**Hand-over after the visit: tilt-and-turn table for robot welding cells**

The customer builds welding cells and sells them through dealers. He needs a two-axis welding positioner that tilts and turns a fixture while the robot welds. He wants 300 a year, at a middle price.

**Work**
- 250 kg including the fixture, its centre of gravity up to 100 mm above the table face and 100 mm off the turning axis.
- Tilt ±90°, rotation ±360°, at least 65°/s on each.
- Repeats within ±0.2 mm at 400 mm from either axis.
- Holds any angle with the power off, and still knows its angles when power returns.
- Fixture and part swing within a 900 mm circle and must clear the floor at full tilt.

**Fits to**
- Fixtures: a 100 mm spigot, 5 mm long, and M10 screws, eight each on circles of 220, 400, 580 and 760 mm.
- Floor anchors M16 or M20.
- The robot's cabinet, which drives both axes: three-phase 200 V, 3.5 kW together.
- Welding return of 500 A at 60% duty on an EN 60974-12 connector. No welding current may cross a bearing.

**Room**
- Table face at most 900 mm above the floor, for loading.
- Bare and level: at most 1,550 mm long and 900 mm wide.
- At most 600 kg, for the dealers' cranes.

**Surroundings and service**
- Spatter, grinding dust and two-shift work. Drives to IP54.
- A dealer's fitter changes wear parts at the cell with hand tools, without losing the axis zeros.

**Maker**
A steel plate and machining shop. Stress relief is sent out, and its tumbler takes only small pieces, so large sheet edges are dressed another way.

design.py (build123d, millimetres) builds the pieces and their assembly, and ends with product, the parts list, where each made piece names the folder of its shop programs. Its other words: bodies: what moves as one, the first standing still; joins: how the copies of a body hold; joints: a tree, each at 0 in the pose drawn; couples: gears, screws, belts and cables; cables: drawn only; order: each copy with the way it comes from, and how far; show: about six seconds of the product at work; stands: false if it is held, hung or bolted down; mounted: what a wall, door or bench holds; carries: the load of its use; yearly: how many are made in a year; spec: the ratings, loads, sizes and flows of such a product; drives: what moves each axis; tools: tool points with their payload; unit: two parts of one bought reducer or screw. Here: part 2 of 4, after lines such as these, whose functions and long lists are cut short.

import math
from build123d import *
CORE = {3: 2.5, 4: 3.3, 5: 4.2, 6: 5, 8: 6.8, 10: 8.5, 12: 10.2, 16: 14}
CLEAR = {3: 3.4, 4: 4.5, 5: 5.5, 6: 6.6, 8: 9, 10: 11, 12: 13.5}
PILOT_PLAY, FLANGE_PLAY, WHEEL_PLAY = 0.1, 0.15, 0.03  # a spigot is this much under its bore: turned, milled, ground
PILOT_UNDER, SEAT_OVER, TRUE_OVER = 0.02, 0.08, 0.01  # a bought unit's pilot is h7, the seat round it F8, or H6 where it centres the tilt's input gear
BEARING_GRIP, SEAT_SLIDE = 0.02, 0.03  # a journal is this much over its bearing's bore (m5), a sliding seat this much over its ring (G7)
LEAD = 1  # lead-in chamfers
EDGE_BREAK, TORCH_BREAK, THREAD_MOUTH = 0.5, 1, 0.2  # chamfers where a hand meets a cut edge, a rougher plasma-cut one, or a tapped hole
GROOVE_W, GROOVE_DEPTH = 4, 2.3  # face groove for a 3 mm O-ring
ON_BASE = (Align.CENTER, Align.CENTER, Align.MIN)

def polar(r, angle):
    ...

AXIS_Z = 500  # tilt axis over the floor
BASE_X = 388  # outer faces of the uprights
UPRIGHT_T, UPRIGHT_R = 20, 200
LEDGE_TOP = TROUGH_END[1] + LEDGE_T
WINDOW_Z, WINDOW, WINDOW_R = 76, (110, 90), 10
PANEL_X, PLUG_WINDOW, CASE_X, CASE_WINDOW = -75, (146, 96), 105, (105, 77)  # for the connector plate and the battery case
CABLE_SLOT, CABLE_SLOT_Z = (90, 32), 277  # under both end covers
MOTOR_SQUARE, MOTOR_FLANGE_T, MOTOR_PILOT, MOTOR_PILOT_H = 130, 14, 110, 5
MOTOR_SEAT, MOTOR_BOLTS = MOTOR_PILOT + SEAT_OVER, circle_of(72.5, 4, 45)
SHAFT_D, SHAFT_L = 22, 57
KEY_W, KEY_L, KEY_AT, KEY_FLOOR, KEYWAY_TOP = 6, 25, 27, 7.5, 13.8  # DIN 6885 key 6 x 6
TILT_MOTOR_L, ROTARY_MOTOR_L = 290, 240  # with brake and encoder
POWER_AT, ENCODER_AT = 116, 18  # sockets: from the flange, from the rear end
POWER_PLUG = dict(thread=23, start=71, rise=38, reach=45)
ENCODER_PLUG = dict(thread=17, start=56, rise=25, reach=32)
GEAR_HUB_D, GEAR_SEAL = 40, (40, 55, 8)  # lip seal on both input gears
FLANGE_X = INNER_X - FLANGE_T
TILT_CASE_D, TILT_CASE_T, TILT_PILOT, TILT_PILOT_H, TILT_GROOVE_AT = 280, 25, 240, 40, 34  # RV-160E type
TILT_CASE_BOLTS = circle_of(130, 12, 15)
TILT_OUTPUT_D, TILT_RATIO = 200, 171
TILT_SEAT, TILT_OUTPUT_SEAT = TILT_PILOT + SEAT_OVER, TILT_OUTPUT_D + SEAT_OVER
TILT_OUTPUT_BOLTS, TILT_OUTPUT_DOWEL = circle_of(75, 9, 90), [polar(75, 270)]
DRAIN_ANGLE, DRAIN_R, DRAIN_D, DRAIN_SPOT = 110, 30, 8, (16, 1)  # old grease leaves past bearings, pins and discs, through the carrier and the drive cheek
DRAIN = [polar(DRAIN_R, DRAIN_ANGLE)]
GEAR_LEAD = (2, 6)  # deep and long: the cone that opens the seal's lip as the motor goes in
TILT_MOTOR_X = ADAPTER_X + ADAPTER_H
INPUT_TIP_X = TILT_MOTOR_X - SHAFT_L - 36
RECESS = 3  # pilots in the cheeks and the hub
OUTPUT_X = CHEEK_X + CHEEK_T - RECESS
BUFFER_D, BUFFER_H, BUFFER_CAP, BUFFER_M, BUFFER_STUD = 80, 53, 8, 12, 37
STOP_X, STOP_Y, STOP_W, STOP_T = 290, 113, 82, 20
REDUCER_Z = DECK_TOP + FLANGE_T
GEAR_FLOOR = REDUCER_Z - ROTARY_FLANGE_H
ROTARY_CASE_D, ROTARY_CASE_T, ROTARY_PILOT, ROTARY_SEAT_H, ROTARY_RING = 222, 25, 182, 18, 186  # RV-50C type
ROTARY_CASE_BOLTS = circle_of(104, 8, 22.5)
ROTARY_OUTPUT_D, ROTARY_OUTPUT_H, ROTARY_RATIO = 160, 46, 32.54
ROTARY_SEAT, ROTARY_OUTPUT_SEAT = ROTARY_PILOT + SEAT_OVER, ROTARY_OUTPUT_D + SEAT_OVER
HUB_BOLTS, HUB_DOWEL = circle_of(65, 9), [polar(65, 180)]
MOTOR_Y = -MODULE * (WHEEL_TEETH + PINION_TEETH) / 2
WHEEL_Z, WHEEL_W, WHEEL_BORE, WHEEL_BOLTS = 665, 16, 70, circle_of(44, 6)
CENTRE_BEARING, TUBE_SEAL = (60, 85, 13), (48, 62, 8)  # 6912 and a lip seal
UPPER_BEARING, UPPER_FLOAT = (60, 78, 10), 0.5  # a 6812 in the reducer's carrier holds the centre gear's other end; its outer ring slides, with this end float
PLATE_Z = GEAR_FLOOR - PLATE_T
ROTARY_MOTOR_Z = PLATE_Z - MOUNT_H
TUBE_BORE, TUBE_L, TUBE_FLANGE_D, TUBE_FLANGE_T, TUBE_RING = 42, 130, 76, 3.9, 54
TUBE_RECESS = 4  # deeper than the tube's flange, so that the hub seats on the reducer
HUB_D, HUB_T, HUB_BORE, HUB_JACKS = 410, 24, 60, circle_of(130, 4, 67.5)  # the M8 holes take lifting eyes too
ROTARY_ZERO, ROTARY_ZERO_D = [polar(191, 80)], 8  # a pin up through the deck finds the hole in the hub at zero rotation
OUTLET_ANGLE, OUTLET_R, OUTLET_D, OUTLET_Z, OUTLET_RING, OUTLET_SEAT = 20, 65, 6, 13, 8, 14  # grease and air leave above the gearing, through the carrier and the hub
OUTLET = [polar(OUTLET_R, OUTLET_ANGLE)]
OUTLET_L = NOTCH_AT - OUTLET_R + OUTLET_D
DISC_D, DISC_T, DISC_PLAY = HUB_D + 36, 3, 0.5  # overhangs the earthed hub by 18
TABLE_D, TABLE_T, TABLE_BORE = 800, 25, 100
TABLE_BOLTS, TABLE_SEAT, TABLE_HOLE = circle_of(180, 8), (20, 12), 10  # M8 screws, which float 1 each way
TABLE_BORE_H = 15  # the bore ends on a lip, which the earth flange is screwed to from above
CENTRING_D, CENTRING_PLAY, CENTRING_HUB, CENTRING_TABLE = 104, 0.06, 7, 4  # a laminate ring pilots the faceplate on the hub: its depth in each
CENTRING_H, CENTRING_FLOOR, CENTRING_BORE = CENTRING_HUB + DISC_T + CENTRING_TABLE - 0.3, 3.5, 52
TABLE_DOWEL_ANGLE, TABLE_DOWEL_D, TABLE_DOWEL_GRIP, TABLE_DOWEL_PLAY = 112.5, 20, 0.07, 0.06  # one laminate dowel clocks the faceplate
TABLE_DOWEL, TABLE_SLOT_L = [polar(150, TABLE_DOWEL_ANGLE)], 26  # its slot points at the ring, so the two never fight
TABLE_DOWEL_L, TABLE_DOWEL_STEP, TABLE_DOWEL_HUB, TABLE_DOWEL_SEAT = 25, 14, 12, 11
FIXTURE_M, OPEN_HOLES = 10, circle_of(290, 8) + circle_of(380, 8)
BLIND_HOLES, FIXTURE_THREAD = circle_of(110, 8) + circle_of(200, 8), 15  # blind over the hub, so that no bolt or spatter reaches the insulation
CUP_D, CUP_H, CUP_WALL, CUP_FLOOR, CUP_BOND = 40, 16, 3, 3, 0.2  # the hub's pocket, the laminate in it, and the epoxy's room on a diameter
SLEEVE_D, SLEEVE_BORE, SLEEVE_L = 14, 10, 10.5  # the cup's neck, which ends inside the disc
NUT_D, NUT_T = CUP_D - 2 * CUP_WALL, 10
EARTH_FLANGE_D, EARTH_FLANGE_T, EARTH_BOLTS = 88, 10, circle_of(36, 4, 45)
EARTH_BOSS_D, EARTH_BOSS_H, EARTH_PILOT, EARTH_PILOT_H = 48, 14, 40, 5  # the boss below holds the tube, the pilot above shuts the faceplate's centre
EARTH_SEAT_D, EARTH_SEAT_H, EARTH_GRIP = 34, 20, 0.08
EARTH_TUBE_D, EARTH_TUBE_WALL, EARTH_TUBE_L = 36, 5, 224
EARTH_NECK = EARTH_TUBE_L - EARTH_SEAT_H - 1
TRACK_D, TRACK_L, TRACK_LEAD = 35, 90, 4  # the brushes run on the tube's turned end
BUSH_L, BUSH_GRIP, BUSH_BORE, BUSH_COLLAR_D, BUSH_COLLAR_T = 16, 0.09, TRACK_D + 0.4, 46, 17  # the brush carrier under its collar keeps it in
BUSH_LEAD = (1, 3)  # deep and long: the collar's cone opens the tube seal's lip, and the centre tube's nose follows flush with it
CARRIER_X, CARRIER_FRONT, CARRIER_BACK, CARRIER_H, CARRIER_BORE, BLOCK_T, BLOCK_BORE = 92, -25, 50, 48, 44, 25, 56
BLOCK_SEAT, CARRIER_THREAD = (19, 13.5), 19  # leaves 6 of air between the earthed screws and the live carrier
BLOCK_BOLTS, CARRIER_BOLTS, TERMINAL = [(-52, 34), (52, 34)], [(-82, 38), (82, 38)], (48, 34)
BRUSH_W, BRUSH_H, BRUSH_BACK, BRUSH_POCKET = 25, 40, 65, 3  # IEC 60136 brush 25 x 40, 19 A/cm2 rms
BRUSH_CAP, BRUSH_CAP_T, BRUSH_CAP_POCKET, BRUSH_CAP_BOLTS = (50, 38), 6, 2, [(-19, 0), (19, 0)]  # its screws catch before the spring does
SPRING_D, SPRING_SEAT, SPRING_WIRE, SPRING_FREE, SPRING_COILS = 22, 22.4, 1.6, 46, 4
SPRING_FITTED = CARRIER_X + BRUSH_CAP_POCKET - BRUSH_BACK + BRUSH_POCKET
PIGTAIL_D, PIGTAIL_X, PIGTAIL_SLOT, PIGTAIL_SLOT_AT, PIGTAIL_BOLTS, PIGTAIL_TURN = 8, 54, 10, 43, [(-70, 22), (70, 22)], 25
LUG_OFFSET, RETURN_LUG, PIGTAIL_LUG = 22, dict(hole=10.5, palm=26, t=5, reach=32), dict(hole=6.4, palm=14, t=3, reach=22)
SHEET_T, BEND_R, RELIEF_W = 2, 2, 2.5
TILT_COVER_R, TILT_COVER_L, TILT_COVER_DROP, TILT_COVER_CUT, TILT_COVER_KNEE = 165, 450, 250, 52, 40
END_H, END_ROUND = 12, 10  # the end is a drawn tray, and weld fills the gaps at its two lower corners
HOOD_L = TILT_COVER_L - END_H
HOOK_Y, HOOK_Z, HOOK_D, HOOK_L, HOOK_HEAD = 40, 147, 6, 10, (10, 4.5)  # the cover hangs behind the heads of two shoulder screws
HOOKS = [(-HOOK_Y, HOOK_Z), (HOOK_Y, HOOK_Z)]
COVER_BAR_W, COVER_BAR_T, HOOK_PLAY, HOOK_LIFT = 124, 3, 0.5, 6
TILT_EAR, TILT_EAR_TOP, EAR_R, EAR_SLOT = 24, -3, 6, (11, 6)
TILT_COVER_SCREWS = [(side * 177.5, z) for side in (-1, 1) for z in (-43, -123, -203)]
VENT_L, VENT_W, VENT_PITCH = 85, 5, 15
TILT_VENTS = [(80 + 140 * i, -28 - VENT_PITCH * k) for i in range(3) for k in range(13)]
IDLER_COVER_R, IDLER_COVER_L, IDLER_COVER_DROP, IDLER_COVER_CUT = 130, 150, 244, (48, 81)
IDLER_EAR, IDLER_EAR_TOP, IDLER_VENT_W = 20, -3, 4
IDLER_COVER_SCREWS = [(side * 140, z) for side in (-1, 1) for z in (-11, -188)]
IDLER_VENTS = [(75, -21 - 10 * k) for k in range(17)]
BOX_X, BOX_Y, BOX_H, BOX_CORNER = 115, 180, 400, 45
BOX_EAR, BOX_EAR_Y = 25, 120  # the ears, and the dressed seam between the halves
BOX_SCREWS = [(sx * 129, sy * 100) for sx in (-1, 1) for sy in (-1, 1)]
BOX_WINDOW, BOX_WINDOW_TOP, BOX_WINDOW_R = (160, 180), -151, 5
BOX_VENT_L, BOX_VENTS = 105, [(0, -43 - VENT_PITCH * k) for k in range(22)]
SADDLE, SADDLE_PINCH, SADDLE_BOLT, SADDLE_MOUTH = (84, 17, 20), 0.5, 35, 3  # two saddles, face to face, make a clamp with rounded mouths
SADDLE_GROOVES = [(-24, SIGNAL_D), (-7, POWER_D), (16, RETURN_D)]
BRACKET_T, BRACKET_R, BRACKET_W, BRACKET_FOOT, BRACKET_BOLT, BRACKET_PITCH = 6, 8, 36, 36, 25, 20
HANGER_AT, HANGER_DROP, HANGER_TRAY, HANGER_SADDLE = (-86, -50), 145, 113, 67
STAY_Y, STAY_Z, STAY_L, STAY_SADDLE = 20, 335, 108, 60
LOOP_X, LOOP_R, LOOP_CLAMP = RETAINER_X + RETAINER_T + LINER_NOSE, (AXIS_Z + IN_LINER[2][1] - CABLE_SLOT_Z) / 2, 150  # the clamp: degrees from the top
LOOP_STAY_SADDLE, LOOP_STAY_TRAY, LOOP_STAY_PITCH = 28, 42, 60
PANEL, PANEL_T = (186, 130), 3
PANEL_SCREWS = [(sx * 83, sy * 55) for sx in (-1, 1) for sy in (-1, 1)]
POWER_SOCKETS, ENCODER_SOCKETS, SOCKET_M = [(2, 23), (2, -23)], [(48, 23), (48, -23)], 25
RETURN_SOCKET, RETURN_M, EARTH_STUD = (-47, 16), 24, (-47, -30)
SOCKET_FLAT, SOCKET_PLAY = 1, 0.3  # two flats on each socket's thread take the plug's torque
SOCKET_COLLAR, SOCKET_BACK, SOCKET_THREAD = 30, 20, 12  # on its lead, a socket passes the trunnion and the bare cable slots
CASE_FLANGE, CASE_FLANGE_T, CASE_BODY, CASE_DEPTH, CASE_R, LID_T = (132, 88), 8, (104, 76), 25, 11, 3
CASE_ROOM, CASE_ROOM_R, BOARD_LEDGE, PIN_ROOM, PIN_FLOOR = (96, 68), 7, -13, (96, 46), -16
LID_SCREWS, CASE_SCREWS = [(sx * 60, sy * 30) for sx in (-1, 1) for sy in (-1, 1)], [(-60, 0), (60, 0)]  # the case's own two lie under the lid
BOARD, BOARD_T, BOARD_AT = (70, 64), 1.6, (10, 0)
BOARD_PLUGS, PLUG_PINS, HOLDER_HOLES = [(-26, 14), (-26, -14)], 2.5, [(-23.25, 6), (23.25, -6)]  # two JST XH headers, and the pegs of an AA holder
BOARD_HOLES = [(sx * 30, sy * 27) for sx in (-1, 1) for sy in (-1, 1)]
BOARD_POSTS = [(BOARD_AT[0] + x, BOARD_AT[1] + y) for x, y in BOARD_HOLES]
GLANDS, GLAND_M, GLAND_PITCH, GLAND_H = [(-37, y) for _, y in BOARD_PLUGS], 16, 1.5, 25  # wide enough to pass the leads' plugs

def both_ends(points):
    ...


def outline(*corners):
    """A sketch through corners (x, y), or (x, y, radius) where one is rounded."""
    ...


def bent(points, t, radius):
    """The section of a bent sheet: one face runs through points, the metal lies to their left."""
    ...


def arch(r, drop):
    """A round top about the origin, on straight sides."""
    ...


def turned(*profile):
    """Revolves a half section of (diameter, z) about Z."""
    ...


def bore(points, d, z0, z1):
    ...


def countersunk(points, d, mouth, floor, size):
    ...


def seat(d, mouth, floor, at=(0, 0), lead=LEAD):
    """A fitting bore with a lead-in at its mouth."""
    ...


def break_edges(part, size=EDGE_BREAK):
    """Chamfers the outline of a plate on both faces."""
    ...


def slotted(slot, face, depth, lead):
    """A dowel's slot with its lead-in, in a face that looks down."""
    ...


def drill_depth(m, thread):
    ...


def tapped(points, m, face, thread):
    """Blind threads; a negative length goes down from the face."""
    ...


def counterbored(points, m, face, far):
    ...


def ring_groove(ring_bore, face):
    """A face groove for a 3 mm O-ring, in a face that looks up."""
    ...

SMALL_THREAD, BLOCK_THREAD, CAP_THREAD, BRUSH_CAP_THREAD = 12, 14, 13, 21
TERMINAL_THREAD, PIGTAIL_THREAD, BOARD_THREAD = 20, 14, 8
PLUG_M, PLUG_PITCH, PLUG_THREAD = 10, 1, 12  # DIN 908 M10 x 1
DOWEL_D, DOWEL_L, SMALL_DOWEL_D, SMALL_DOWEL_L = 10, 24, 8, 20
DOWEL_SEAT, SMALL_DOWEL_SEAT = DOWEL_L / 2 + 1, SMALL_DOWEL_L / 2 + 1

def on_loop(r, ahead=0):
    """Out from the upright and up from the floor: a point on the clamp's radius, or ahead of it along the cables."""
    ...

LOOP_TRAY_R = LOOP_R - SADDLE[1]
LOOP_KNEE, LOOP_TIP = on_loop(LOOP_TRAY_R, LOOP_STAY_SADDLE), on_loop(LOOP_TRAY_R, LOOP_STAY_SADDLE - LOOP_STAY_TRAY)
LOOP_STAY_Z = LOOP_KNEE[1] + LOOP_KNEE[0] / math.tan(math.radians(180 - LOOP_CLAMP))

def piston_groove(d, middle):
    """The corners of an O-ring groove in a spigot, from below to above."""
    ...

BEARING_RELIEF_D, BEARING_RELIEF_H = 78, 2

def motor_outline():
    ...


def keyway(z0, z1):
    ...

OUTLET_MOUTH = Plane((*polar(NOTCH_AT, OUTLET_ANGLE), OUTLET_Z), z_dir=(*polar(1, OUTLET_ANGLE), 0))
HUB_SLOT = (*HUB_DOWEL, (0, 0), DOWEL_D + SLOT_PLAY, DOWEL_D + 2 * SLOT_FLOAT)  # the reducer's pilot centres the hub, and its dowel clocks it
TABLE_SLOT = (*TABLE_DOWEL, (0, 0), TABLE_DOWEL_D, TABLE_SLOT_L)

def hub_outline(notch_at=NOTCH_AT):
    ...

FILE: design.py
def make_hub():
    with BuildPart() as part:
        extrude(hub_outline(), HUB_T)
        break_edges(part, TORCH_BREAK)
        seat(ROTARY_OUTPUT_SEAT, 0, RECESS)
        seat(CENTRING_D, HUB_T, HUB_T - CENTRING_HUB, lead=LEAD / 2)
        bore([(0, 0)], HUB_BORE, 0, HUB_T)
        counterbored(HUB_BOLTS, 10, HUB_T, 0)
        slotted(HUB_SLOT, RECESS, DOWEL_SEAT, LEAD / 2)
        bore(HUB_JACKS, 8, 0, HUB_T)
        bore(ROTARY_ZERO, ROTARY_ZERO_D, 0, HUB_T)
        bore(TABLE_BOLTS, SLEEVE_D + DISC_PLAY, 0, HUB_T)
        for bolt in TABLE_BOLTS:
            seat(CUP_D, 0, CUP_H, bolt, LEAD / 2)
        seat(TABLE_DOWEL_D, HUB_T, HUB_T - TABLE_DOWEL_HUB, *TABLE_DOWEL, LEAD / 2)
        bore(OUTLET, OUTLET_SEAT, 0, RECESS + GROOVE_DEPTH)
        bore(OUTLET, OUTLET_D, 0, OUTLET_Z)
        with Locations(OUTLET_MOUTH):
            for d, length in ((PLUG_M, PLUG_THREAD), (PLUG_M - PLUG_PITCH, OUTLET_L)):
                Cylinder(d / 2, length, align=(Align.CENTER, Align.CENTER, Align.MAX), mode=Mode.SUBTRACT)
    return part.part


def make_insulating_disc():
    with BuildPart() as part:
        Cylinder(DISC_D / 2, DISC_T, align=ON_BASE)
        for points, d in (([(0, 0)], CENTRING_D), (TABLE_BOLTS, SLEEVE_D + DISC_PLAY), (TABLE_DOWEL, TABLE_DOWEL_D)):
            bore(points, d + DISC_PLAY, 0, DISC_T)
    return part.part


def make_centring_ring():
    """Its floor carries the earth flange while the faceplate is off."""
    d = CENTRING_D - CENTRING_PLAY
    with BuildPart() as part:
        turned((0, 0), (d, 0), (d, CENTRING_H - LEAD), (d - 2 * LEAD, CENTRING_H), (0, CENTRING_H))
        seat(EARTH_FLANGE_D + DISC_PLAY, CENTRING_H, CENTRING_FLOOR)
        bore([(0, 0)], CENTRING_BORE, 0, CENTRING_FLOOR)
    return part.part


def make_insulating_dowel():
    """Tight in the hub, sliding in the faceplate."""
    tight, free, top = TABLE_DOWEL_D + TABLE_DOWEL_GRIP, TABLE_DOWEL_D - TABLE_DOWEL_PLAY, TABLE_DOWEL_L
    with BuildPart() as part:
        turned((0, 0), (tight, 0), (tight, TABLE_DOWEL_STEP - LEAD), (free, TABLE_DOWEL_STEP), (free, top - 2 * LEAD), (free - 2 * LEAD, top), (0, top))
    return part.part


def make_faceplate():
    with BuildPart() as part:
        Cylinder(TABLE_D / 2, TABLE_T, align=ON_BASE)
        break_edges(part)
        seat(TABLE_BORE, TABLE_T, TABLE_T - TABLE_BORE_H)
        seat(CENTRING_D, 0, CENTRING_TABLE, lead=LEAD / 2)
        seat(EARTH_PILOT, CENTRING_TABLE, TABLE_T, lead=LEAD / 2)
        bore(EARTH_BOLTS, CLEAR[6], 0, TABLE_T)
        slotted(TABLE_SLOT, 0, TABLE_DOWEL_SEAT, LEAD)
        bore(OPEN_HOLES, FIXTURE_M, 0, TABLE_T)
        tapped(BLIND_HOLES, FIXTURE_M, TABLE_T, -FIXTURE_THREAD)
        bore(TABLE_BOLTS, TABLE_HOLE, 0, TABLE_T)
        bore(TABLE_BOLTS, TABLE_SEAT[0], TABLE_T, TABLE_T - TABLE_SEAT[1])
        countersunk(TABLE_BOLTS, TABLE_SEAT[0], TABLE_T, 0, EDGE_BREAK)
        countersunk([(0, 0)], EARTH_PILOT, TABLE_T - TABLE_BORE_H, 0, EDGE_BREAK)
        countersunk(OPEN_HOLES + BLIND_HOLES, FIXTURE_M, TABLE_T, 0, THREAD_MOUTH)
        countersunk(OPEN_HOLES, FIXTURE_M, 0, TABLE_T, THREAD_MOUTH)
    return part.part


def make_insulating_sleeve():
    """A cup round the nut, open below, with a neck round the screw."""
    d, room = CUP_D - CUP_BOND, NUT_D + CUP_BOND
    with BuildPart() as part:
        turned((0, -CUP_H), (d, -CUP_H), (d, -LEAD / 2), (d - LEAD, 0), (SLEEVE_D, 0), (SLEEVE_D, SLEEVE_L - LEAD / 2), (SLEEVE_D - LEAD, SLEEVE_L), (0, SLEEVE_L))
        seat(room, -CUP_H, -CUP_FLOOR, lead=LEAD / 2)
        bore([(0, 0)], SLEEVE_BORE, -CUP_FLOOR, SLEEVE_L)
    return part.part


def make_faceplate_nut():
    """Bonded in its cup; once it bears, its wide face holds it against turning."""
    with BuildPart() as part:
        turned((0, -NUT_T), (NUT_D, -NUT_T), (NUT_D, -LEAD / 2), (NUT_D - LEAD, 0), (0, 0))
        bore([(0, 0)], 8, -NUT_T, 0)
    return part.part


EARTH_FACE = EARTH_BOSS_H + EARTH_FLANGE_T


def make_earth_flange():
    """Its seat is blind, so that nothing falls through the tube on to the motor."""
    pilot, top = EARTH_PILOT - PILOT_PLAY, EARTH_FACE + EARTH_PILOT_H
    with BuildPart() as part:
        turned((0, 0), (EARTH_BOSS_D, 0), (EARTH_BOSS_D, EARTH_BOSS_H), (EARTH_FLANGE_D, EARTH_BOSS_H), (EARTH_FLANGE_D, EARTH_FACE), (pilot, EARTH_FACE), (pilot, top - LEAD),
               (pilot - 2 * LEAD, top), (0, top))
        seat(EARTH_SEAT_D, 0, EARTH_SEAT_H)
        bore(EARTH_BOLTS, 6, EARTH_BOSS_H, EARTH_FACE)
    return part.part


def make_earth_tube():
    hole, tight, top = EARTH_TUBE_D - 2 * EARTH_TUBE_WALL, EARTH_SEAT_D + EARTH_GRIP, EARTH_TUBE_L
    with BuildPart() as part:
        turned((hole, 0), (TRACK_D - TRACK_LEAD, 0), (TRACK_D, TRACK_LEAD), (TRACK_D, TRACK_L), (EARTH_TUBE_D, TRACK_L + LEAD), (EARTH_TUBE_D, EARTH_NECK), (tight, EARTH_NECK),
               (tight, top - LEAD), (tight - 2 * LEAD, top), (hole, top))
    return part.part


def make_insulating_bush():
    d, hole, (deep, long) = TUBE_BORE + BUSH_GRIP, BUSH_BORE, BUSH_LEAD
    with BuildPart() as part:
        turned((hole, -BUSH_COLLAR_T), (BUSH_COLLAR_D - 2 * deep, -BUSH_COLLAR_T), (BUSH_COLLAR_D, long - BUSH_COLLAR_T), (BUSH_COLLAR_D, 0),
               (d, 0), (d, BUSH_L - 0.5), (d - 1, BUSH_L), (hole + 2, BUSH_L), (hole, BUSH_L - 1))
    return part.part


def carrier_outline(mouth):
    """A bar that reaches round the earth tube from behind."""
    x = CARRIER_X
    with BuildSketch() as sketch:
        add(outline((-x, CARRIER_FRONT), (x, CARRIER_FRONT), (x, CARRIER_BACK, 3), (-x, CARRIER_BACK, 3)))
        add(arch(mouth / 2, mouth), mode=Mode.SUBTRACT)
    return sketch.sketch


def make_insulating_block():
    with BuildPart() as part:
        extrude(carrier_outline(BLOCK_BORE), BLOCK_T)
        bore(BLOCK_BOLTS, CLEAR[6], 0, BLOCK_T)
        bore(BLOCK_BOLTS, BLOCK_SEAT[0], 0, BLOCK_SEAT[1])
        tapped(CARRIER_BOLTS, 6, 0, CARRIER_THREAD)
    return part.part


def make_brush_carrier():
    """Channels and pigtail slots run out at both ends: each brush goes in alone, from outside."""
    with BuildPart() as part:
        extrude(carrier_outline(CARRIER_BORE), CARRIER_H)
        with BuildSketch(Plane.XY.offset(CARRIER_H)):
            Rectangle(2 * CARRIER_X, BRUSH_W)
        extrude(amount=-BRUSH_H, mode=Mode.SUBTRACT)
        with BuildSketch():
            with Locations(*both_ends([(CARRIER_X, 0)])):
                SlotCenterToCenter(2 * (CARRIER_X - PIGTAIL_SLOT_AT), PIGTAIL_SLOT)
        extrude(amount=CARRIER_H - BRUSH_H, mode=Mode.SUBTRACT)
        with Locations(*[Plane((side * CARRIER_X, y, CARRIER_H - BRUSH_H / 2), z_dir=(-side, 0, 0)) for side in (-1, 1) for y, _ in BRUSH_CAP_BOLTS]):
            Cylinder(2.5, BRUSH_CAP_THREAD, align=ON_BASE, mode=Mode.SUBTRACT)
            Cylinder(CORE[5] / 2, drill_depth(5, BRUSH_CAP_THREAD), align=ON_BASE, mode=Mode.SUBTRACT)
        bore(CARRIER_BOLTS, CLEAR[6], 0, CARRIER_H)
        tapped([TERMINAL], 10, 0, TERMINAL_THREAD)
        tapped(PIGTAIL_BOLTS, 6, 0, PIGTAIL_THREAD)
    return part.part


def brush_cap_outline():
    return rounded(BRUSH_CAP, 3)


def make_brush_cap():
    """Of laminate, so that no current takes the way through the spring."""
    with BuildPart() as part:
        extrude(brush_cap_outline(), BRUSH_CAP_T)
        bore([(0, 0)], SPRING_SEAT, 0, BRUSH_CAP_POCKET)
        bore(BRUSH_CAP_BOLTS, CLEAR[5], 0, BRUSH_CAP_T)
    return part.part


def make_brush_spring():
    with BuildPart() as part:
        Cylinder(SPRING_D / 2, SPRING_FITTED, align=ON_BASE)
        bore([(0, 0)], SPRING_D - 2 * SPRING_WIRE, 0, SPRING_FITTED)
    return part.part


# ================================================================ covers
EAR_ROOT = SHEET_T + BEND_R  # where an ear's bend leaves its wall


def hood(r, drop, side, ear, ear_top, vents, vent_w):
    """An arch along X, trimmed to its side view, with vents in both sides and an ear bent out where each meets the upright."""
    length = side.bounding_box().max.X
    extrude(Plane.YZ * (arch(r, drop) - arch(r - SHEET_T, drop)), length)
    extrude(Plane.XZ * side, r, both=True, mode=Mode.INTERSECT)
    with BuildSketch(Plane.XZ) as cuts:
        with Locations(*vents):
            SlotOverall(VENT_L, vent_w)
        add(outline((0, -drop), (EAR_ROOT, -drop), (EAR_ROOT, ear_top), (EAR_ROOT + 1, ear_top), (EAR_ROOT + 1, ear_top + RELIEF_W), (0, ear_top + RELIEF_W)))
    extrude(cuts.sketch, r, both=True, mode=Mode.SUBTRACT)
    section = bent([(EAR_ROOT + 1, r), (SHEET_T, r), (SHEET_T, r + ear)], SHEET_T, BEND_R)
    face = outline((r - SHEET_T, -drop), (r + ear, -drop, EAR_R), (r + ear, ear_top, EAR_R), (r - SHEET_T, ear_top))
    one = extrude(Pos(0, 0, -drop) * section, drop + ear_top, mode=Mode.PRIVATE) & extrude(Plane.YZ * face, EAR_ROOT + 1, mode=Mode.PRIVATE)
    add(one)
    mirror(one, Plane.XZ)


def make_tilt_hood():
    drop = TILT_COVER_DROP
    side = outline((0, -drop), (HOOD_L - TILT_COVER_CUT, -drop, TILT_COVER_KNEE), (HOOD_L, TILT_COVER_CUT - drop), (HOOD_L, UPRIGHT_R), (0, UPRIGHT_R))
    with BuildPart() as part:
        hood(TILT_COVER_R, drop, side, TILT_EAR, TILT_EAR_TOP, TILT_VENTS, VENT_W)
        with BuildSketch(Plane.YZ):
            with Locations(*TILT_COVER_SCREWS):
                SlotOverall(*EAR_SLOT)
        extrude(amount=SHEET_T, mode=Mode.SUBTRACT)
    return part.part


def make_tilt_cover_floor():
    drop = TILT_COVER_DROP
    section = bent([(0, -drop), (HOOD_L - TILT_COVER_CUT, -drop), (HOOD_L, TILT_COVER_CUT - drop)], SHEET_T, TILT_COVER_KNEE - SHEET_T)
    with BuildPart() as part:
        extrude(Plane.XZ * section, TILT_COVER_R - SHEET_T, both=True)
    return part.part


def tilt_end_outline(grow=0):
    with BuildSketch() as sketch:
        add(arch(TILT_COVER_R + grow, TILT_COVER_DROP - TILT_COVER_CUT + grow))
        fillet(sketch.vertices().group_by(Axis.Y)[0], END_H + grow)
    return sketch.sketch


def tilt_end_form(grow=0):
    with BuildPart() as part:
        extrude(tilt_end_outline(grow), END_H + grow)
        fillet(part.edges().group_by(Axis.Z)[-1], END_ROUND + grow)
    return part.part


def make_tilt_cover_end():
    outside, inside = tilt_end_form(), tilt_end_form(-SHEET_T)
    with BuildPart() as part:
        add(outside)
        add(inside, mode=Mode.SUBTRACT)
    return part.part


def cover_bar_outline():
    """Lies in the crown of the tilt hood, with a notch for each hook."""
    with BuildSketch() as sketch:
        Circle(TILT_COVER_R - SHEET_T)
        with Locations((0, HOOK_Z)):
            Rectangle(COVER_BAR_W, TILT_COVER_R, align=(Align.CENTER, Align.MIN), mode=Mode.INTERSECT)
        with Locations(*HOOKS):
            Circle((HOOK_D + HOOK_PLAY) / 2, mode=Mode.SUBTRACT)
    return sketch.sketch


def make_cover_bar():
    with BuildPart() as part:
        extrude(cover_bar_outline(), COVER_BAR_T)
    return part.part

IDLER_PROFILE = [(0, -IDLER_COVER_DROP), (IDLER_COVER_L - IDLER_COVER_CUT[0], -IDLER_COVER_DROP), (IDLER_COVER_L, IDLER_COVER_CUT[1] - IDLER_COVER_DROP), (IDLER_COVER_L, IDLER_COVER_R)]


def make_idler_hood():
    first, knee, shin, top = IDLER_PROFILE
    side = outline(first, (*knee, EAR_ROOT), (*shin, EAR_ROOT), (top[0], UPRIGHT_R), (0, UPRIGHT_R))
    with BuildPart() as part:
        hood(IDLER_COVER_R, IDLER_COVER_DROP, side, IDLER_EAR, IDLER_EAR_TOP, IDLER_VENTS, IDLER_VENT_W)
        with BuildSketch(Plane.YZ):
            with Locations(*IDLER_COVER_SCREWS):
                Circle(EAR_SLOT[1] / 2)
        extrude(amount=SHEET_T, mode=Mode.SUBTRACT)
    return part.part


def make_idler_cover_end():
    with BuildPart() as part:
        extrude(Plane.XZ * bent(IDLER_PROFILE, SHEET_T, BEND_R), IDLER_COVER_R, both=True)
        extrude(Plane.YZ * arch(IDLER_COVER_R - SHEET_T, AXIS_Z), IDLER_COVER_L, mode=Mode.INTERSECT)
    return part.part


BOX_PLAN = [(-BOX_X, 0), (-BOX_X, BOX_CORNER - BOX_Y), (BOX_CORNER - BOX_X, -BOX_Y), (BOX_X - BOX_CORNER, -BOX_Y), (BOX_X, BOX_CORNER - BOX_Y), (BOX_X, 0)]
BOX_WALL_H = BOX_H - SHEET_T


def make_rotary_cover_front():
    """On the idler's side the window runs up to the edge, so that the cover slides off past the cables"""
    with BuildPart() as part:
        extrude(bent(BOX_PLAN, SHEET_T, BEND_R), -BOX_WALL_H)
        with BuildSketch(Plane.XZ):
            with Locations(*BOX_VENTS):
                SlotOverall(BOX_VENT_L, VENT_W)
        extrude(amount=BOX_Y, mode=Mode.SUBTRACT)
        with BuildSketch(Plane.YZ):
            with Locations((0, BOX_WINDOW_TOP - BOX_WINDOW[1] / 2)):
                RectangleRounded(*BOX_WINDOW, BOX_WINDOW_R)
            add(outline((0, 0), (-BOX_EAR_Y - RELIEF_W, 0), (-BOX_EAR_Y - RELIEF_W, -EAR_ROOT - 1), (0, -EAR_ROOT - 1)))
        extrude(amount=BOX_X, both=True, mode=Mode.SUBTRACT)
        section = bent([(BOX_X, -EAR_ROOT - 1), (BOX_X, -SHEET_T), (BOX_X + BOX_EAR, -SHEET_T)], SHEET_T, BEND_R)
        ear = extrude(Plane.XZ * section, BOX_EAR_Y)
        mirror(ear, Plane.YZ)
        bore(BOX_SCREWS, CLEAR[6], -SHEET_T, 0)
        with BuildSketch(Plane.YZ):
            Rectangle(BOX_WINDOW[0], BOX_WINDOW_R - BOX_WINDOW_TOP, align=(Align.CENTER, Align.MAX))
        extrude(amount=-BOX_X - BOX_EAR, mode=Mode.SUBTRACT)
    return part.part


def make_rotary_cover_back():
    front = make_rotary_cover_front()
    with BuildPart() as part:
        mirror(front, Plane.YZ)
    return part.part


def box_floor_outline():
    corners = [(x, y, EAR_ROOT) for x, y in BOX_PLAN[1:-1]]
    return outline(*corners, *[(-x, -y, r) for x, y, r in corners])


def make_rotary_cover_floor():
    with BuildPart() as part:
        extrude(box_floor_outline(), SHEET_T)
    return part.part


# ================================================================ cable ways and connectors
def saddle_outline():
    with BuildSketch() as sketch:
        with Locations((0, SADDLE[1] / 2)):
            RectangleRounded(*SADDLE[:2], 2)
        for x, d in SADDLE_GROOVES:
            with Locations((x, 0)):
                Circle((d - SADDLE_PINCH) / 2, mode=Mode.SUBTRACT)
    return sketch.sketch


def make_cable_saddle():
    with BuildPart() as part:
        extrude(saddle_outline(), SADDLE[2] / 2, both=True)
        fillet(part.edges().filter_by(GeomType.CIRCLE).filter_by(lambda edge: abs(edge.arc_center.Y) < 1e-6), SADDLE_MOUTH)
        with Locations(*[Plane((side * SADDLE_BOLT, 0, 0), z_dir=(0, 1, 0)) for side in (-1, 1)]):
            Cylinder(CLEAR[5] / 2, SADDLE[1], align=ON_BASE, mode=Mode.SUBTRACT)
    return part.part


FOOT_HOLES = [(side * BRACKET_PITCH / 2, -BRACKET_BOLT) for side in (-1, 1)]
HANGER_PROFILE = [(HANGER_TRAY, BRACKET_T - HANGER_DROP), (0, BRACKET_T - HANGER_DROP), (0, 0), (-BRACKET_FOOT, 0)]
STAY_PROFILE = [(0, -STAY_L), (0, 0), (-BRACKET_FOOT, 0)]
LOOP_STAY_PROFILE = [(LOOP_STAY_Z - up, -out) for out, up in (LOOP_TIP, LOOP_KNEE)] + [(0, 0), (-BRACKET_FOOT, 0)]
LOOP_FOOT_HOLES = [(side * LOOP_STAY_PITCH / 2, -BRACKET_BOLT) for side in (-1, 1)]
LOOP_TRAY = Plane((0, LOOP_STAY_Z - on_loop(LOOP_TRAY_R)[1], -on_loop(LOOP_TRAY_R)[0]), x_dir=(1, 0, 0), z_dir=(0, *polar(1, LOOP_CLAMP - 180)))


def make_cable_hanger():
    """Hangs under the motor plate; its tray carries the clamp at the turning end of the twisting cables."""
    with BuildPart() as part:
        extrude(Plane.YZ * bent(HANGER_PROFILE, BRACKET_T, BRACKET_R), BRACKET_W / 2, both=True)
        bore(FOOT_HOLES, CLEAR[5], -BRACKET_T, 0)
        bore([(0, HANGER_SADDLE + side * SADDLE_BOLT) for side in (-1, 1)], 5, -HANGER_DROP, BRACKET_T - HANGER_DROP)
    return part.part


def make_cable_stay():
    """Stands off the drive upright, and relieves the tilt motor's plugs."""
    with BuildPart() as part:
        extrude(Plane.YZ * bent(STAY_PROFILE, BRACKET_T, BRACKET_R), BRACKET_W / 2, both=True)
        bore(FOOT_HOLES, CLEAR[5], -BRACKET_T, 0)
        with Locations(*[Plane((0, 0, side * SADDLE_BOLT - STAY_SADDLE), z_dir=(0, -1, 0)) for side in (-1, 1)]):
            Cylinder(2.5, BRACKET_T, align=ON_BASE, mode=Mode.SUBTRACT)
    return part.part


def make_loop_stay():
    """Reaches from the idler upright into the cables' loop, and holds their fixed end."""
    with BuildPart() as part:
        extrude(Plane.YZ * bent(LOOP_STAY_PROFILE, BRACKET_T, BRACKET_R), SADDLE[0] / 2, both=True)
        bore(LOOP_FOOT_HOLES, CLEAR[5], -BRACKET_T, 0)
        with Locations(LOOP_TRAY):
            bore([(side * SADDLE_BOLT, 0) for side in (-1, 1)], 5, -BRACKET_T, 0)
    return part.part


def flatted(m, play=0):
    """A socket's thread with its two flats."""
    with BuildSketch() as sketch:
        Circle((m + play) / 2)
        Rectangle(m + play - 2 * SOCKET_FLAT, 2 * m, mode=Mode.INTERSECT)
    return sketch.sketch


def panel_outline():
    with BuildSketch() as sketch:
        RectangleRounded(*PANEL, 6)
        with Locations(*PANEL_SCREWS):
            Circle(CLEAR[5] / 2, mode=Mode.SUBTRACT)
        for points, m in ((POWER_SOCKETS + ENCODER_SOCKETS, SOCKET_M), ([RETURN_SOCKET], RETURN_M)):
            hole = flatted(m, SOCKET_PLAY)
            with Locations(*points):
                add(hole, mode=Mode.SUBTRACT)
    return sketch.sketch


def make_connector_plate():
    with BuildPart() as part:
        extrude(panel_outline(), PANEL_T)
        bore([EARTH_STUD], 6, 0, PANEL_T)
    return part.part


def rounded(size, r):
    with BuildSketch() as sketch:
        RectangleRounded(*size, r)
    return sketch.sketch


def lid_ring_outline(grow=0):
    return rounded([s + 2 * grow for s in CASE_BODY], CASE_R + grow)


def make_battery_case():
    """Sits in its window with the flange outside; the board lies on two ledges, and its leads leave by the floor."""
    with BuildPart() as part:
        extrude(rounded(CASE_FLANGE, CASE_ROOM_R), CASE_FLANGE_T)
        extrude(rounded(CASE_BODY, CASE_R), -CASE_DEPTH)
        for size, floor in ((CASE_ROOM, BOARD_LEDGE), (PIN_ROOM, PIN_FLOOR)):
            extrude(Pos(0, 0, floor) * rounded(size, CASE_ROOM_R), CASE_FLANGE_T - floor, mode=Mode.SUBTRACT)
        groove = lid_ring_outline(GROOVE_W / 2) - lid_ring_outline(-GROOVE_W / 2)
        extrude(Pos(0, 0, CASE_FLANGE_T) * groove, -GROOVE_DEPTH, mode=Mode.SUBTRACT)
        bore(LID_SCREWS, CLEAR[5], 0, CASE_FLANGE_T)
        counterbored(CASE_SCREWS, 4, CASE_FLANGE_T, 0)
        bore(GLANDS, GLAND_M, -CASE_DEPTH, PIN_FLOOR)
        tapped(BOARD_POSTS, 3, BOARD_LEDGE, -BOARD_THREAD)
    return part.part


def lid_outline():
    with BuildSketch() as sketch:
        add(rounded(CASE_FLANGE, CASE_ROOM_R))
        with Locations(*LID_SCREWS):
            Circle(CLEAR[5] / 2, mode=Mode.SUBTRACT)
    return sketch.sketch


def make_battery_lid():
    with BuildPart() as part:
        extrude(lid_outline(), LID_T)
    return part.part


def make_battery_board():
    with BuildPart() as part:
        Box(*BOARD, BOARD_T, align=ON_BASE)
        bore(BOARD_HOLES, 3.2, 0, BOARD_T)
        bore(HOLDER_HOLES, 2.65, 0, BOARD_T)
    return part.part


# ================================================================ bought units
RUN = 0.1  # on the diameter, between the fixed and the turning part of a unit
# Each reducer: its pair of main bearings (journal, outside, width), where they stand, and the pin ring's bore between them
TILT_MAIN, TILT_MAIN_AT, TILT_PIN_RING = (180, 222, 14), (-31, -3), 206
ROTARY_MAIN, ROTARY_MAIN_AT, ROTARY_PIN_RING = (146, 174, 12), (-10, 22), 164
TILT_NOSE, TILT_CARRIER = (236, -35), (190, 52)  # diameter and end of the case's nose and of the carrier's back
ROTARY_NOSE, ROTARY_TAIL, ROTARY_CARRIER, CENTRE_GEAR_TOP = (186, 38), -16, -21, 22
UPPER_BEARING_AT, UPPER_SHOULDER_D, UPPER_RELIEF_D = CENTRE_GEAR_TOP - UPPER_BEARING[2], 65, 73  # the gear's shoulder meets only the inner ring, the carrier's only the outer


def main_seats(bearing, heights, ends, middle, shift=0):
    """Corners of a wall that has room for both main bearings, from below to above."""
    (low, high), w = heights, bearing[2]
    d = bearing[0] if shift else bearing[1]
    steps = [(ends, d, low - shift), (d, middle, low + w + shift), (middle, d, high - shift), (d, ends, high + w + shift)]
    return [corner for before, after, z in steps for corner in ((before, z), (after, z))]


def main_bearing(size):
    """An angular-contact ring with its balls, which run on the carrier itself."""
    d, big, w = size
    ball = 0.85 * w
    with BuildPart() as part:
        turned((d + 1.6 * ball, 0), (big, 0), (big, w), (d + 1.6 * ball, w))
        with Locations((0, 0, w / 2)):
            Torus((d + RUN + ball) / 2, ball / 2)
    return part.part


def make_tilt_reducer_case():
    pilot, t, (nose_d, nose) = TILT_PILOT - PILOT_UNDER, TILT_CASE_T, TILT_NOSE
    with BuildPart() as part:
        turned((TILT_OUTPUT_SEAT, nose), (nose_d, nose), (nose_d, -t), (TILT_CASE_D, -t), (TILT_CASE_D, 0), (pilot, 0), *piston_groove(pilot, TILT_GROOVE_AT), (pilot, TILT_PILOT_H - LEAD),
               (pilot - 2 * LEAD, TILT_PILOT_H), (TILT_OUTPUT_SEAT, TILT_PILOT_H), *main_seats(TILT_MAIN, TILT_MAIN_AT, TILT_OUTPUT_SEAT, TILT_PIN_RING)[::-1])
        bore(TILT_CASE_BOLTS, CLEAR[12], -t, 0)
    return part.part


TILT_OUTPUT_FACE, INPUT_TIP, INPUT_SHOULDER = OUTPUT_X - FLANGE_X, INPUT_TIP_X - FLANGE_X, TILT_MOTOR_X - SHAFT_L - 5 - FLANGE_X
OUTPUT_THREAD, INPUT_GEAR_D = 24, 28


def make_tilt_reducer_output():
    """The carrier with its cranks and cycloidal discs; a grease way leads from the front main bearing to its face."""
    d, face, (back_d, back), room = TILT_OUTPUT_D - PILOT_UNDER, TILT_OUTPUT_FACE, TILT_CARRIER, GEAR_HUB_D + 6
    way = TILT_MAIN_AT[0] + TILT_MAIN[2] / 2
    with BuildPart() as part:
        turned((INPUT_GEAR_D + RUN, face), (d - 1, face), (d, face + 0.5), *main_seats(TILT_MAIN, TILT_MAIN_AT, d, TILT_PIN_RING - RUN, RUN / 2), (d, TILT_PILOT_H), (back_d, TILT_PILOT_H),
               (back_d, back), (room, back), (room, INPUT_SHOULDER - 1), (INPUT_GEAR_D + RUN, INPUT_SHOULDER - 1))
        bore(TILT_OUTPUT_BOLTS, 12, face, face + OUTPUT_THREAD)
        bore(TILT_OUTPUT_DOWEL, DOWEL_D, face, face + DOWEL_L / 2)
        bore(DRAIN, DRAIN_D, face, way + DRAIN_D)
        with Locations(Plane((*DRAIN[0], way), z_dir=(*polar(1, DRAIN_ANGLE), 0))):
            Cylinder(DRAIN_D / 2 - 1, d / 2, align=ON_BASE, mode=Mode.SUBTRACT)
    return part.part


def make_tilt_input_gear():
    mouth, floor = TILT_MOTOR_X - FLANGE_X - MOTOR_PILOT_H - 1.5, TILT_MOTOR_X - FLANGE_X - SHAFT_L
    with BuildPart() as part:
        turned((CLEAR[6], INPUT_TIP), (INPUT_GEAR_D - 2 * LEAD, INPUT_TIP), (INPUT_GEAR_D, INPUT_TIP + LEAD), (INPUT_GEAR_D, INPUT_SHOULDER), (GEAR_HUB_D - 2 * GEAR_LEAD[0], INPUT_SHOULDER),
               (GEAR_HUB_D, INPUT_SHOULDER + GEAR_LEAD[1]), (GEAR_HUB_D, mouth - LEAD), (GEAR_HUB_D - 2 * LEAD, mouth), (CLEAR[6], mouth))
        seat(SHAFT_D, mouth, floor)
        keyway(floor, mouth)
    return part.part


def make_rotary_reducer_case():
    pilot, t, (nose_d, nose), tail = ROTARY_PILOT - PILOT_UNDER, ROTARY_CASE_T, ROTARY_NOSE, ROTARY_TAIL
    with BuildPart() as part:
        turned((ROTARY_OUTPUT_SEAT, tail), (pilot - 2 * LEAD, tail), (pilot, tail + LEAD), (pilot, 0), (ROTARY_CASE_D, 0), (ROTARY_CASE_D, t), (nose_d, t), (nose_d, nose), (ROTARY_OUTPUT_SEAT, nose),
               *main_seats(ROTARY_MAIN, ROTARY_MAIN_AT, ROTARY_OUTPUT_SEAT, ROTARY_PIN_RING)[::-1])
        bore(ROTARY_CASE_BOLTS, CLEAR[8], 0, t)
    return part.part


def make_rotary_reducer_output():
    """The hollow carrier with its cranks and cycloidal discs, and the seat of the centre gear's upper bearing; a grease way leads from above the discs to its face."""
    d, top, tube = ROTARY_OUTPUT_D - PILOT_UNDER, ROTARY_OUTPUT_H, TUBE_SEAL[0] + 0.2
    fit, floor = UPPER_BEARING[1] + SEAT_SLIDE, CENTRE_GEAR_TOP + UPPER_FLOAT
    with BuildPart() as part:
        turned((fit + 2 * LEAD, ROTARY_CARRIER), (d, ROTARY_CARRIER), *main_seats(ROTARY_MAIN, ROTARY_MAIN_AT, d, ROTARY_PIN_RING - RUN, RUN / 2), (d, top - 0.5), (d - 1, top), (tube, top),
               (tube, floor + BEARING_RELIEF_H), (UPPER_RELIEF_D, floor + BEARING_RELIEF_H), (UPPER_RELIEF_D, floor), (fit, floor), (fit, UPPER_BEARING_AT), (fit + 2 * LEAD, UPPER_BEARING_AT - LEAD))
        bore([(0, 0)], TUBE_FLANGE_D, top, top - TUBE_RECESS)
        ring_groove(TUBE_RING, top - TUBE_RECESS)
        bore(HUB_BOLTS, 10, top, top - OUTPUT_THREAD)
        bore(HUB_DOWEL, DOWEL_D, top, top - DOWEL_L / 2)
        bore(OUTLET, OUTLET_D, top, ROTARY_MAIN_AT[1])
    return part.part


WHEEL_FACE, WHEEL_FLANGE_D, WHEEL_FLANGE_T, CENTRE_GEAR_BORE = WHEEL_Z + WHEEL_W - REDUCER_Z, 100, 6.5, 52


def make_rotary_centre_gear():
    d, journal, shoulder = WHEEL_BORE - WHEEL_PLAY, CENTRE_BEARING[0] + BEARING_GRIP, GEAR_FLOOR - REDUCER_Z
    end, back, upper = shoulder - CENTRE_BEARING[2], WHEEL_FACE + WHEEL_FLANGE_T, UPPER_BEARING[0] + BEARING_GRIP
    with BuildPart() as part:
        turned((CENTRE_GEAR_BORE, end), (journal - 1, end), (journal, end + 0.5), (journal, shoulder), (d - 4, shoulder), (d, shoulder + 2), (d, WHEEL_FACE), (WHEEL_FLANGE_D, WHEEL_FACE),
               (WHEEL_FLANGE_D, back), (d, back), (d, UPPER_BEARING_AT - 2), (UPPER_SHOULDER_D, UPPER_BEARING_AT), (upper, UPPER_BEARING_AT), (upper, CENTRE_GEAR_TOP - 0.5),
               (upper - 1, CENTRE_GEAR_TOP), (CENTRE_GEAR_BORE, CENTRE_GEAR_TOP))
        bore(WHEEL_BOLTS, 6, WHEEL_FACE, back)
    return part.part


# Each servo: the brake and the encoder stand behind the stator, on the rotor's shaft
BRAKE_L, ENCODER_L, ENCODER_D, STATOR_CORNER, ROTOR_D, JOURNAL_D, SHIELD_T = 60, 36, 100, 42, 70, 25, 24
BRAKE_DISC, CODE_DISC = (90, 6, 20), (45, 2, 14)  # diameter, thickness, depth from the module's front face


def stator_outline():
    with BuildSketch() as sketch:
        Rectangle(MOTOR_SQUARE, MOTOR_SQUARE)
        chamfer(sketch.vertices(), STATOR_CORNER)
    return sketch.sketch


def motor_socket(z, plug):
    with Locations(Plane((0, 0, z), z_dir=(0, 1, 0))):
        Cylinder(plug["thread"] / 2, plug["start"] + 12, align=ON_BASE)


def motor_case(length):
    """Flange and stator, with the power socket on +Y."""
    back = BRAKE_L + ENCODER_L - length
    with BuildPart() as part:
        extrude(motor_outline(), -MOTOR_FLANGE_T)
        extrude(stator_outline(), back)
        Cylinder((MOTOR_PILOT - PILOT_UNDER) / 2, MOTOR_PILOT_H, align=ON_BASE)
        motor_socket(-POWER_AT, POWER_PLUG)
        bore(MOTOR_BOLTS, CLEAR[8], 0, -MOTOR_FLANGE_T)
        bore([(0, 0)], JOURNAL_D + RUN / 2, MOTOR_PILOT_H, back)
        bore([(0, 0)], ROTOR_D + 1, -SHIELD_T, back + SHIELD_T / 2)
    return part.part


def make_motor_brake():
    """Springs clamp the rotor's disc; 24 V on the coil lets it go."""
    d, t, depth = BRAKE_DISC
    with BuildPart() as part:
        extrude(stator_outline(), -BRAKE_L)
        bore([(0, 0)], JOURNAL_D + 2, 0, -BRAKE_L)
        bore([(0, 0)], d + 2, RUN - depth, -depth - t - RUN)
    return part.part


def make_motor_encoder():
    """The cap round the code disc, with the signal socket on +Y."""
    d, t, depth = CODE_DISC
    with BuildPart() as part:
        Cylinder(ENCODER_D / 2, ENCODER_L, align=(Align.CENTER, Align.CENTER, Align.MAX))
        motor_socket(ENCODER_AT - ENCODER_L, ENCODER_PLUG)
        bore([(0, 0)], JOURNAL_D + 2, 0, -depth)
        bore([(0, 0)], d + 2, 1 - depth, -depth - t - 1)
    return part.part


def motor_rotor(length):
    d, brake, encoder = SHAFT_D - 0.02, BRAKE_L + ENCODER_L - length, ENCODER_L - length
    with BuildPart() as part:
        turned((0, encoder - CODE_DISC[2]), (JOURNAL_D, encoder - CODE_DISC[2]), (JOURNAL_D, MOTOR_PILOT_H), (d, MOTOR_PILOT_H), (d, SHAFT_L - 0.5), (d - 1, SHAFT_L), (0, SHAFT_L))
        turned((0, brake + SHIELD_T / 2 + RUN), (ROTOR_D, brake + SHIELD_T / 2 + RUN), (ROTOR_D, -SHIELD_T - RUN), (0, -SHIELD_T - RUN))
        for front, (disc_d, t, depth) in ((brake, BRAKE_DISC), (encoder, CODE_DISC)):
            with Locations((0, 0, front - depth - t)):
                Cylinder(disc_d / 2, t, align=ON_BASE)
        with BuildSketch(Plane((KEY_FLOOR, 0, KEY_AT + KEY_L / 2), x_dir=(0, 0, 1), z_dir=(1, 0, 0))):
            SlotOverall(KEY_L, KEY_W)
        extrude(amount=KEY_W, mode=Mode.SUBTRACT)
        bore([(0, 0)], 6, SHAFT_L, SHAFT_L - 19)
    return part.part


def make_key():
    with BuildPart() as part:
        with BuildSketch(Plane((KEY_FLOOR, 0, KEY_AT + KEY_L / 2), x_dir=(0, 0, 1), z_dir=(1, 0, 0))):
            SlotOverall(KEY_L, KEY_W - 0.01)
        extrude(amount=KEY_W)
    return part.part


def angled_plug(thread, start, rise, reach):
    with BuildPart() as part:
        Cylinder(thread / 2 + 2.5, 18, align=ON_BASE)
        Cylinder(thread / 2 + 1, rise + thread / 2 + 1, align=ON_BASE)
        with Locations(Plane((0, 0, rise), z_dir=(1, 0, 0))):
            Cylinder(thread / 2, reach, align=ON_BASE)
        bore([(0, 0)], thread, 0, 12)
    return part.part


def lead_socket(front):
    """A keyed M23 socket that goes through its plate from behind: collar under z = 0, thread above."""
    with BuildPart() as part:
        turned((0, -SOCKET_BACK), (22, -SOCKET_BACK), (22, -4), (SOCKET_COLLAR, -4), (SOCKET_COLLAR, 0), (22.8, 0), (22.8, front), (0, front))
        extrude(flatted(SOCKET_M), SOCKET_THREAD)
        bore([(0, 0)], 17, front, 6)
        with Locations((0, 8, 6)):
            Box(2.5, 3, front - 8, align=ON_BASE)
    return part.part


def make_return_socket():
    """EN 60974-12: collar on z = 0, thread below, and the cable's lug on its back."""
    with BuildPart() as part:
        turned((0, 0), (38, 0), (38, 4), (27, 4), (27, 24), (0, 24))
        extrude(flatted(RETURN_M), -SOCKET_BACK)
        bore([(0, 0)], 13, 24, 4)
        with Locations((0, 6, 14)):
            Box(4, 4, 8, align=ON_BASE)
        bore([(0, 0)], 10, -SOCKET_BACK, TERMINAL_THREAD - SOCKET_BACK)
    return part.part


def bearing_ring(size, outer):
    """One ring of a sealed ball bearing; the outer one carries the balls and seals."""
    d, big, w = size
    land, lip = d + (big - d) * 0.32, big - (big - d) * 0.3
    with BuildPart() as part:
        if outer:
            turned((lip, 0), (big, 0), (big, w), (lip, w), (lip, w - 0.6), (land + 0.05, w - 0.6), (land + 0.05, 0.7 * w), (land - 2.95, w / 2), (land + 0.05, 0.3 * w), (land + 0.05, 0.6), (lip, 0.6))
        else:
            turned((d + 1, 0), (land, 0), (land, 0.3 * w), (land - 3, w / 2), (land, 0.7 * w), (land, w), (d + 1, w), (d, w - 0.5), (d, 0.5))
    return part.part


def lip_seal(size):
    """DIN 3760, open toward +Z."""
    d, big, w = size
    with BuildPart() as part:
        turned((d + 2, 0), (big, 0), (big, w), (big - 3, w), (big - 3, 2), (d + 5, 2), (d + 4, w - 1), (d + 1, w - 1), (d - 0.3, w - 2.5))
    return part.part


def o_ring(ring_bore, cord):
    with BuildPart() as part:
        Torus((ring_bore + cord) / 2, cord / 2)
    return part.part


def laid_ring(line):
    """A 3 mm O-ring, laid along its groove."""
    path = line.wire()
    with BuildPart() as part:
        with BuildSketch(Plane(path @ 0, z_dir=path % 0)):
            Circle(1.5)
        sweep(path=path)
    return part.part


def make_brush():
    """Lies along X, its face bedded to the earth tube."""
    with BuildPart() as part:
        Box(BRUSH_BACK, BRUSH_W - 0.2, BRUSH_H - 0.2, align=(Align.MIN, Align.CENTER, Align.CENTER))
        bore([(0, 0)], TRACK_D, -BRUSH_H, BRUSH_H)
        with Locations(Plane((BRUSH_BACK, 0, 0), z_dir=(-1, 0, 0))):
            Cylinder(SPRING_SEAT / 2, BRUSH_POCKET, align=ON_BASE, mode=Mode.SUBTRACT)
    return part.part


def cable_lug(d, hole, palm, t, reach):
    with BuildPart() as part:
        with BuildSketch():
            with Locations((-LUG_OFFSET / 2, 0)):
                SlotCenterToCenter(LUG_OFFSET, palm)
        extrude(amount=-t)
        with Locations((-LUG_OFFSET, 0, -reach)):
            Cylinder(d / 2, reach, align=ON_BASE)
        bore([(0, 0)], hole, 0, -t)
    return part.part


def make_buffer():
    pad, cap = BUFFER_H - BUFFER_CAP, BUFFER_D - 1
    with BuildPart() as part:
        turned((0, -BUFFER_STUD), (BUFFER_M, -BUFFER_STUD), (BUFFER_M, 0), (BUFFER_D, 0), (BUFFER_D, pad), (cap, pad), (cap, BUFFER_H - LEAD), (cap - 2 * LEAD, BUFFER_H), (0, BUFFER_H))
    return part.part


def make_gland():
    """Tightened: its seal has closed on the lead's 5 mm sheath."""
    with BuildPart() as part:
        turned((0, -8), (GLAND_M, -8), (GLAND_M, 0), (15.2, 0), (15.2, 5.5), (21.2, 5.5), (21.2, 19), (15.2, GLAND_H), (0, GLAND_H))
        with BuildSketch():
            RegularPolygon(9.5, 6, major_radius=False)
        extrude(amount=3.5)
        bore([(0, 0)], 10, -8, 10)
        bore([(0, 0)], 5, 10, GLAND_H)
    return part.part


def make_grommet():
    """Slit at one end: it goes round the leads once they are in."""
    length, width = CABLE_SLOT
    with BuildPart() as part:
        for grow, z0, z1 in ((4, -1.5, 0), (0, 0, UPRIGHT_T), (4, UPRIGHT_T, UPRIGHT_T + 1.5)):
            with BuildSketch(Plane.XY.offset(z0)):
                SlotOverall(length + grow, width + grow)
                SlotOverall(length - 4, width - 4, mode=Mode.SUBTRACT)
                Rectangle(length, 0.5, align=(Align.MIN, Align.CENTER), mode=Mode.SUBTRACT)
            extrude(amount=z1 - z0)
    return part.part


def hex_socket(af, top, depth):
    with BuildSketch(Plane.XY.offset(top)) as sketch:
        RegularPolygon(af / 2, 6, major_radius=False)
    extrude(sketch.sketch, -depth, mode=Mode.SUBTRACT)


def make_grease_plug():
    with BuildPart() as part:
        turned((0, -8), (PLUG_M, -8), (PLUG_M, 0), (14, 0), (14, 3), (0, 3))
        hex_socket(5, 3, 5)
    return part.part


def cap_screw(m, length):
    """ISO 4762"""
    head, key = {4: (7, 3), 5: (8.5, 4), 6: (10, 5), 8: (13, 6), 10: (16, 8), 12: (18, 10)}[m]
    with BuildPart() as part:
        turned((0, -length), (m - 1.2, -length), (m, 0.6 - length), (m, 0), (head, 0), (head, 0.9 * m), (head - 0.2 * m, m), (0, m))
        hex_socket(key, m, 0.55 * m)
    return part.part


def button_screw(m, length):
    """ISO 7380"""
    head, high, key = {3: (5.7, 1.65, 2), 5: (9.5, 2.75, 3), 6: (10.5, 3.3, 4)}[m]
    with BuildPart() as part:
        with BuildSketch(Plane.XZ):
            with BuildLine():
                Polyline((0.65 * key, high), (0, high), (0, -length), (m / 2, -length), (m / 2, 0), (head / 2, 0), (head / 2, 0.15 * high))
                RadiusArc((head / 2, 0.15 * high), (0.65 * key, high), -m)
            make_face()
        revolve(axis=Axis.Z)
        hex_socket(key, high, 0.6 * high)
    return part.part


def make_cover_hook():
    """ISO 7379 shoulder screw"""
    head, high = HOOK_HEAD
    with BuildPart() as part:
        turned((0, -9.5), (4, -9.5), (5, -9), (5, 0), (HOOK_D, 0), (HOOK_D, HOOK_L), (head, HOOK_L), (head, HOOK_L + high - 0.5), (head - 1, HOOK_L + high), (0, HOOK_L + high))
        hex_socket(3, HOOK_L + high, 2.5)
    return part.part


def nut(m, af, high):
    with BuildPart() as part:
        with BuildSketch():
            RegularPolygon(af / 2, 6, major_radius=False)
            Circle(m / 2, mode=Mode.SUBTRACT)
        extrude(amount=high)
    return part.part


def washer(hole, d, t):
    with BuildPart() as part:
        Cylinder(d / 2, t, align=ON_BASE)
        bore([(0, 0)], hole, 0, t)
    return part.part


def pin(d, length):
    lead = 0.1 * d
    with BuildPart() as part:
        turned((0, 0), (d - 2 * lead, 0), (d, lead), (d, length - lead), (d - 2 * lead, length), (0, length))
    return part.part


# ================================================================ places
FLIP, HALF_TURN = Rot(180, 0, 0), Rot(0, 0, 180)
ENDS = [Location(), HALF_TURN]


def drive(x):
    """On the tilt axis at the drive end: Z outward, Y up."""
    return Location(Plane((x, 0, AXIS_Z), x_dir=(0, 1, 0), z_dir=(1, 0, 0)))


def idler(x):
    return HALF_TURN * drive(x)


def level(z):
    return Pos(0, 0, z)


def at(frame, points, z=0, turn=Location()):
    return [frame * Pos(x, y, z) * turn for x, y in points]


def plug_place(motor, z, plug, outlet):
    return motor * Location(Plane((0, plug["start"], z), x_dir=outlet, z_dir=(0, 1, 0)))


TILT_MOTOR, ROTARY_MOTOR = drive(TILT_MOTOR_X) * FLIP, Pos(0, MOTOR_Y, ROTARY_MOTOR_Z)
ROTARY_ROTOR = ROTARY_MOTOR * Rot(0, 0, 90)  # a pinion tooth stands in a gap of the wheel
SLANT = (-math.sin(math.radians(35)), 0, math.cos(math.radians(35)))
POWER_PLUGS = [plug_place(TILT_MOTOR, -POWER_AT, POWER_PLUG, (0, 0, 1)), plug_place(ROTARY_MOTOR, -POWER_AT, POWER_PLUG, (-1, 0, 0))]
ENCODER_PLUGS = [plug_place(motor, ENCODER_AT - length, ENCODER_PLUG, SLANT) for motor, length in ((TILT_MOTOR, TILT_MOTOR_L), (ROTARY_MOTOR, ROTARY_MOTOR_L))]
TILT_COVER, IDLER_COVER = Pos(BASE_X, 0, AXIS_Z), HALF_TURN * Pos(BASE_X, 0, AXIS_Z)
HANGER = Pos(*HANGER_AT, PLATE_Z)

STAY = Location(Plane((BASE_X, -STAY_Y, STAY_Z), x_dir=(0, 0, 1), z_dir=(-1, 0, 0)))
LOOP_STAY = Location(Plane((-BASE_X, 0, LOOP_STAY_Z), x_dir=(0, -1, 0), z_dir=(1, 0, 0)))
# each clamp's split, with Y away from its bracket
SADDLES = [p * Pos(0, SADDLE[1]) for p in (HANGER * Location(Plane((0, HANGER_SADDLE, -HANGER_DROP), x_dir=(0, 1, 0), z_dir=(-1, 0, 0))),
                                           LOOP_STAY * Location(LOOP_TRAY) * HALF_TURN * Rot(90, 0, 0),
                                           Location(Plane((BASE_X + STAY_SADDLE, -STAY_Y, STAY_Z), x_dir=(-1, 0, 0), z_dir=(0, 0, -1))))]
STOPS = [Pos(STOP_X, side * STOP_Y, LEDGE_TOP) * Rot(0, 0, 90) for side in (-1, 1)]
PANEL_PLACE, CASE_PLACE = (idler(BASE_X) * Pos(x, WINDOW_Z - AXIS_Z) for x in (PANEL_X, CASE_X))
BOARD_PLACE = CASE_PLACE * Pos(*BOARD_AT, BOARD_LEDGE)
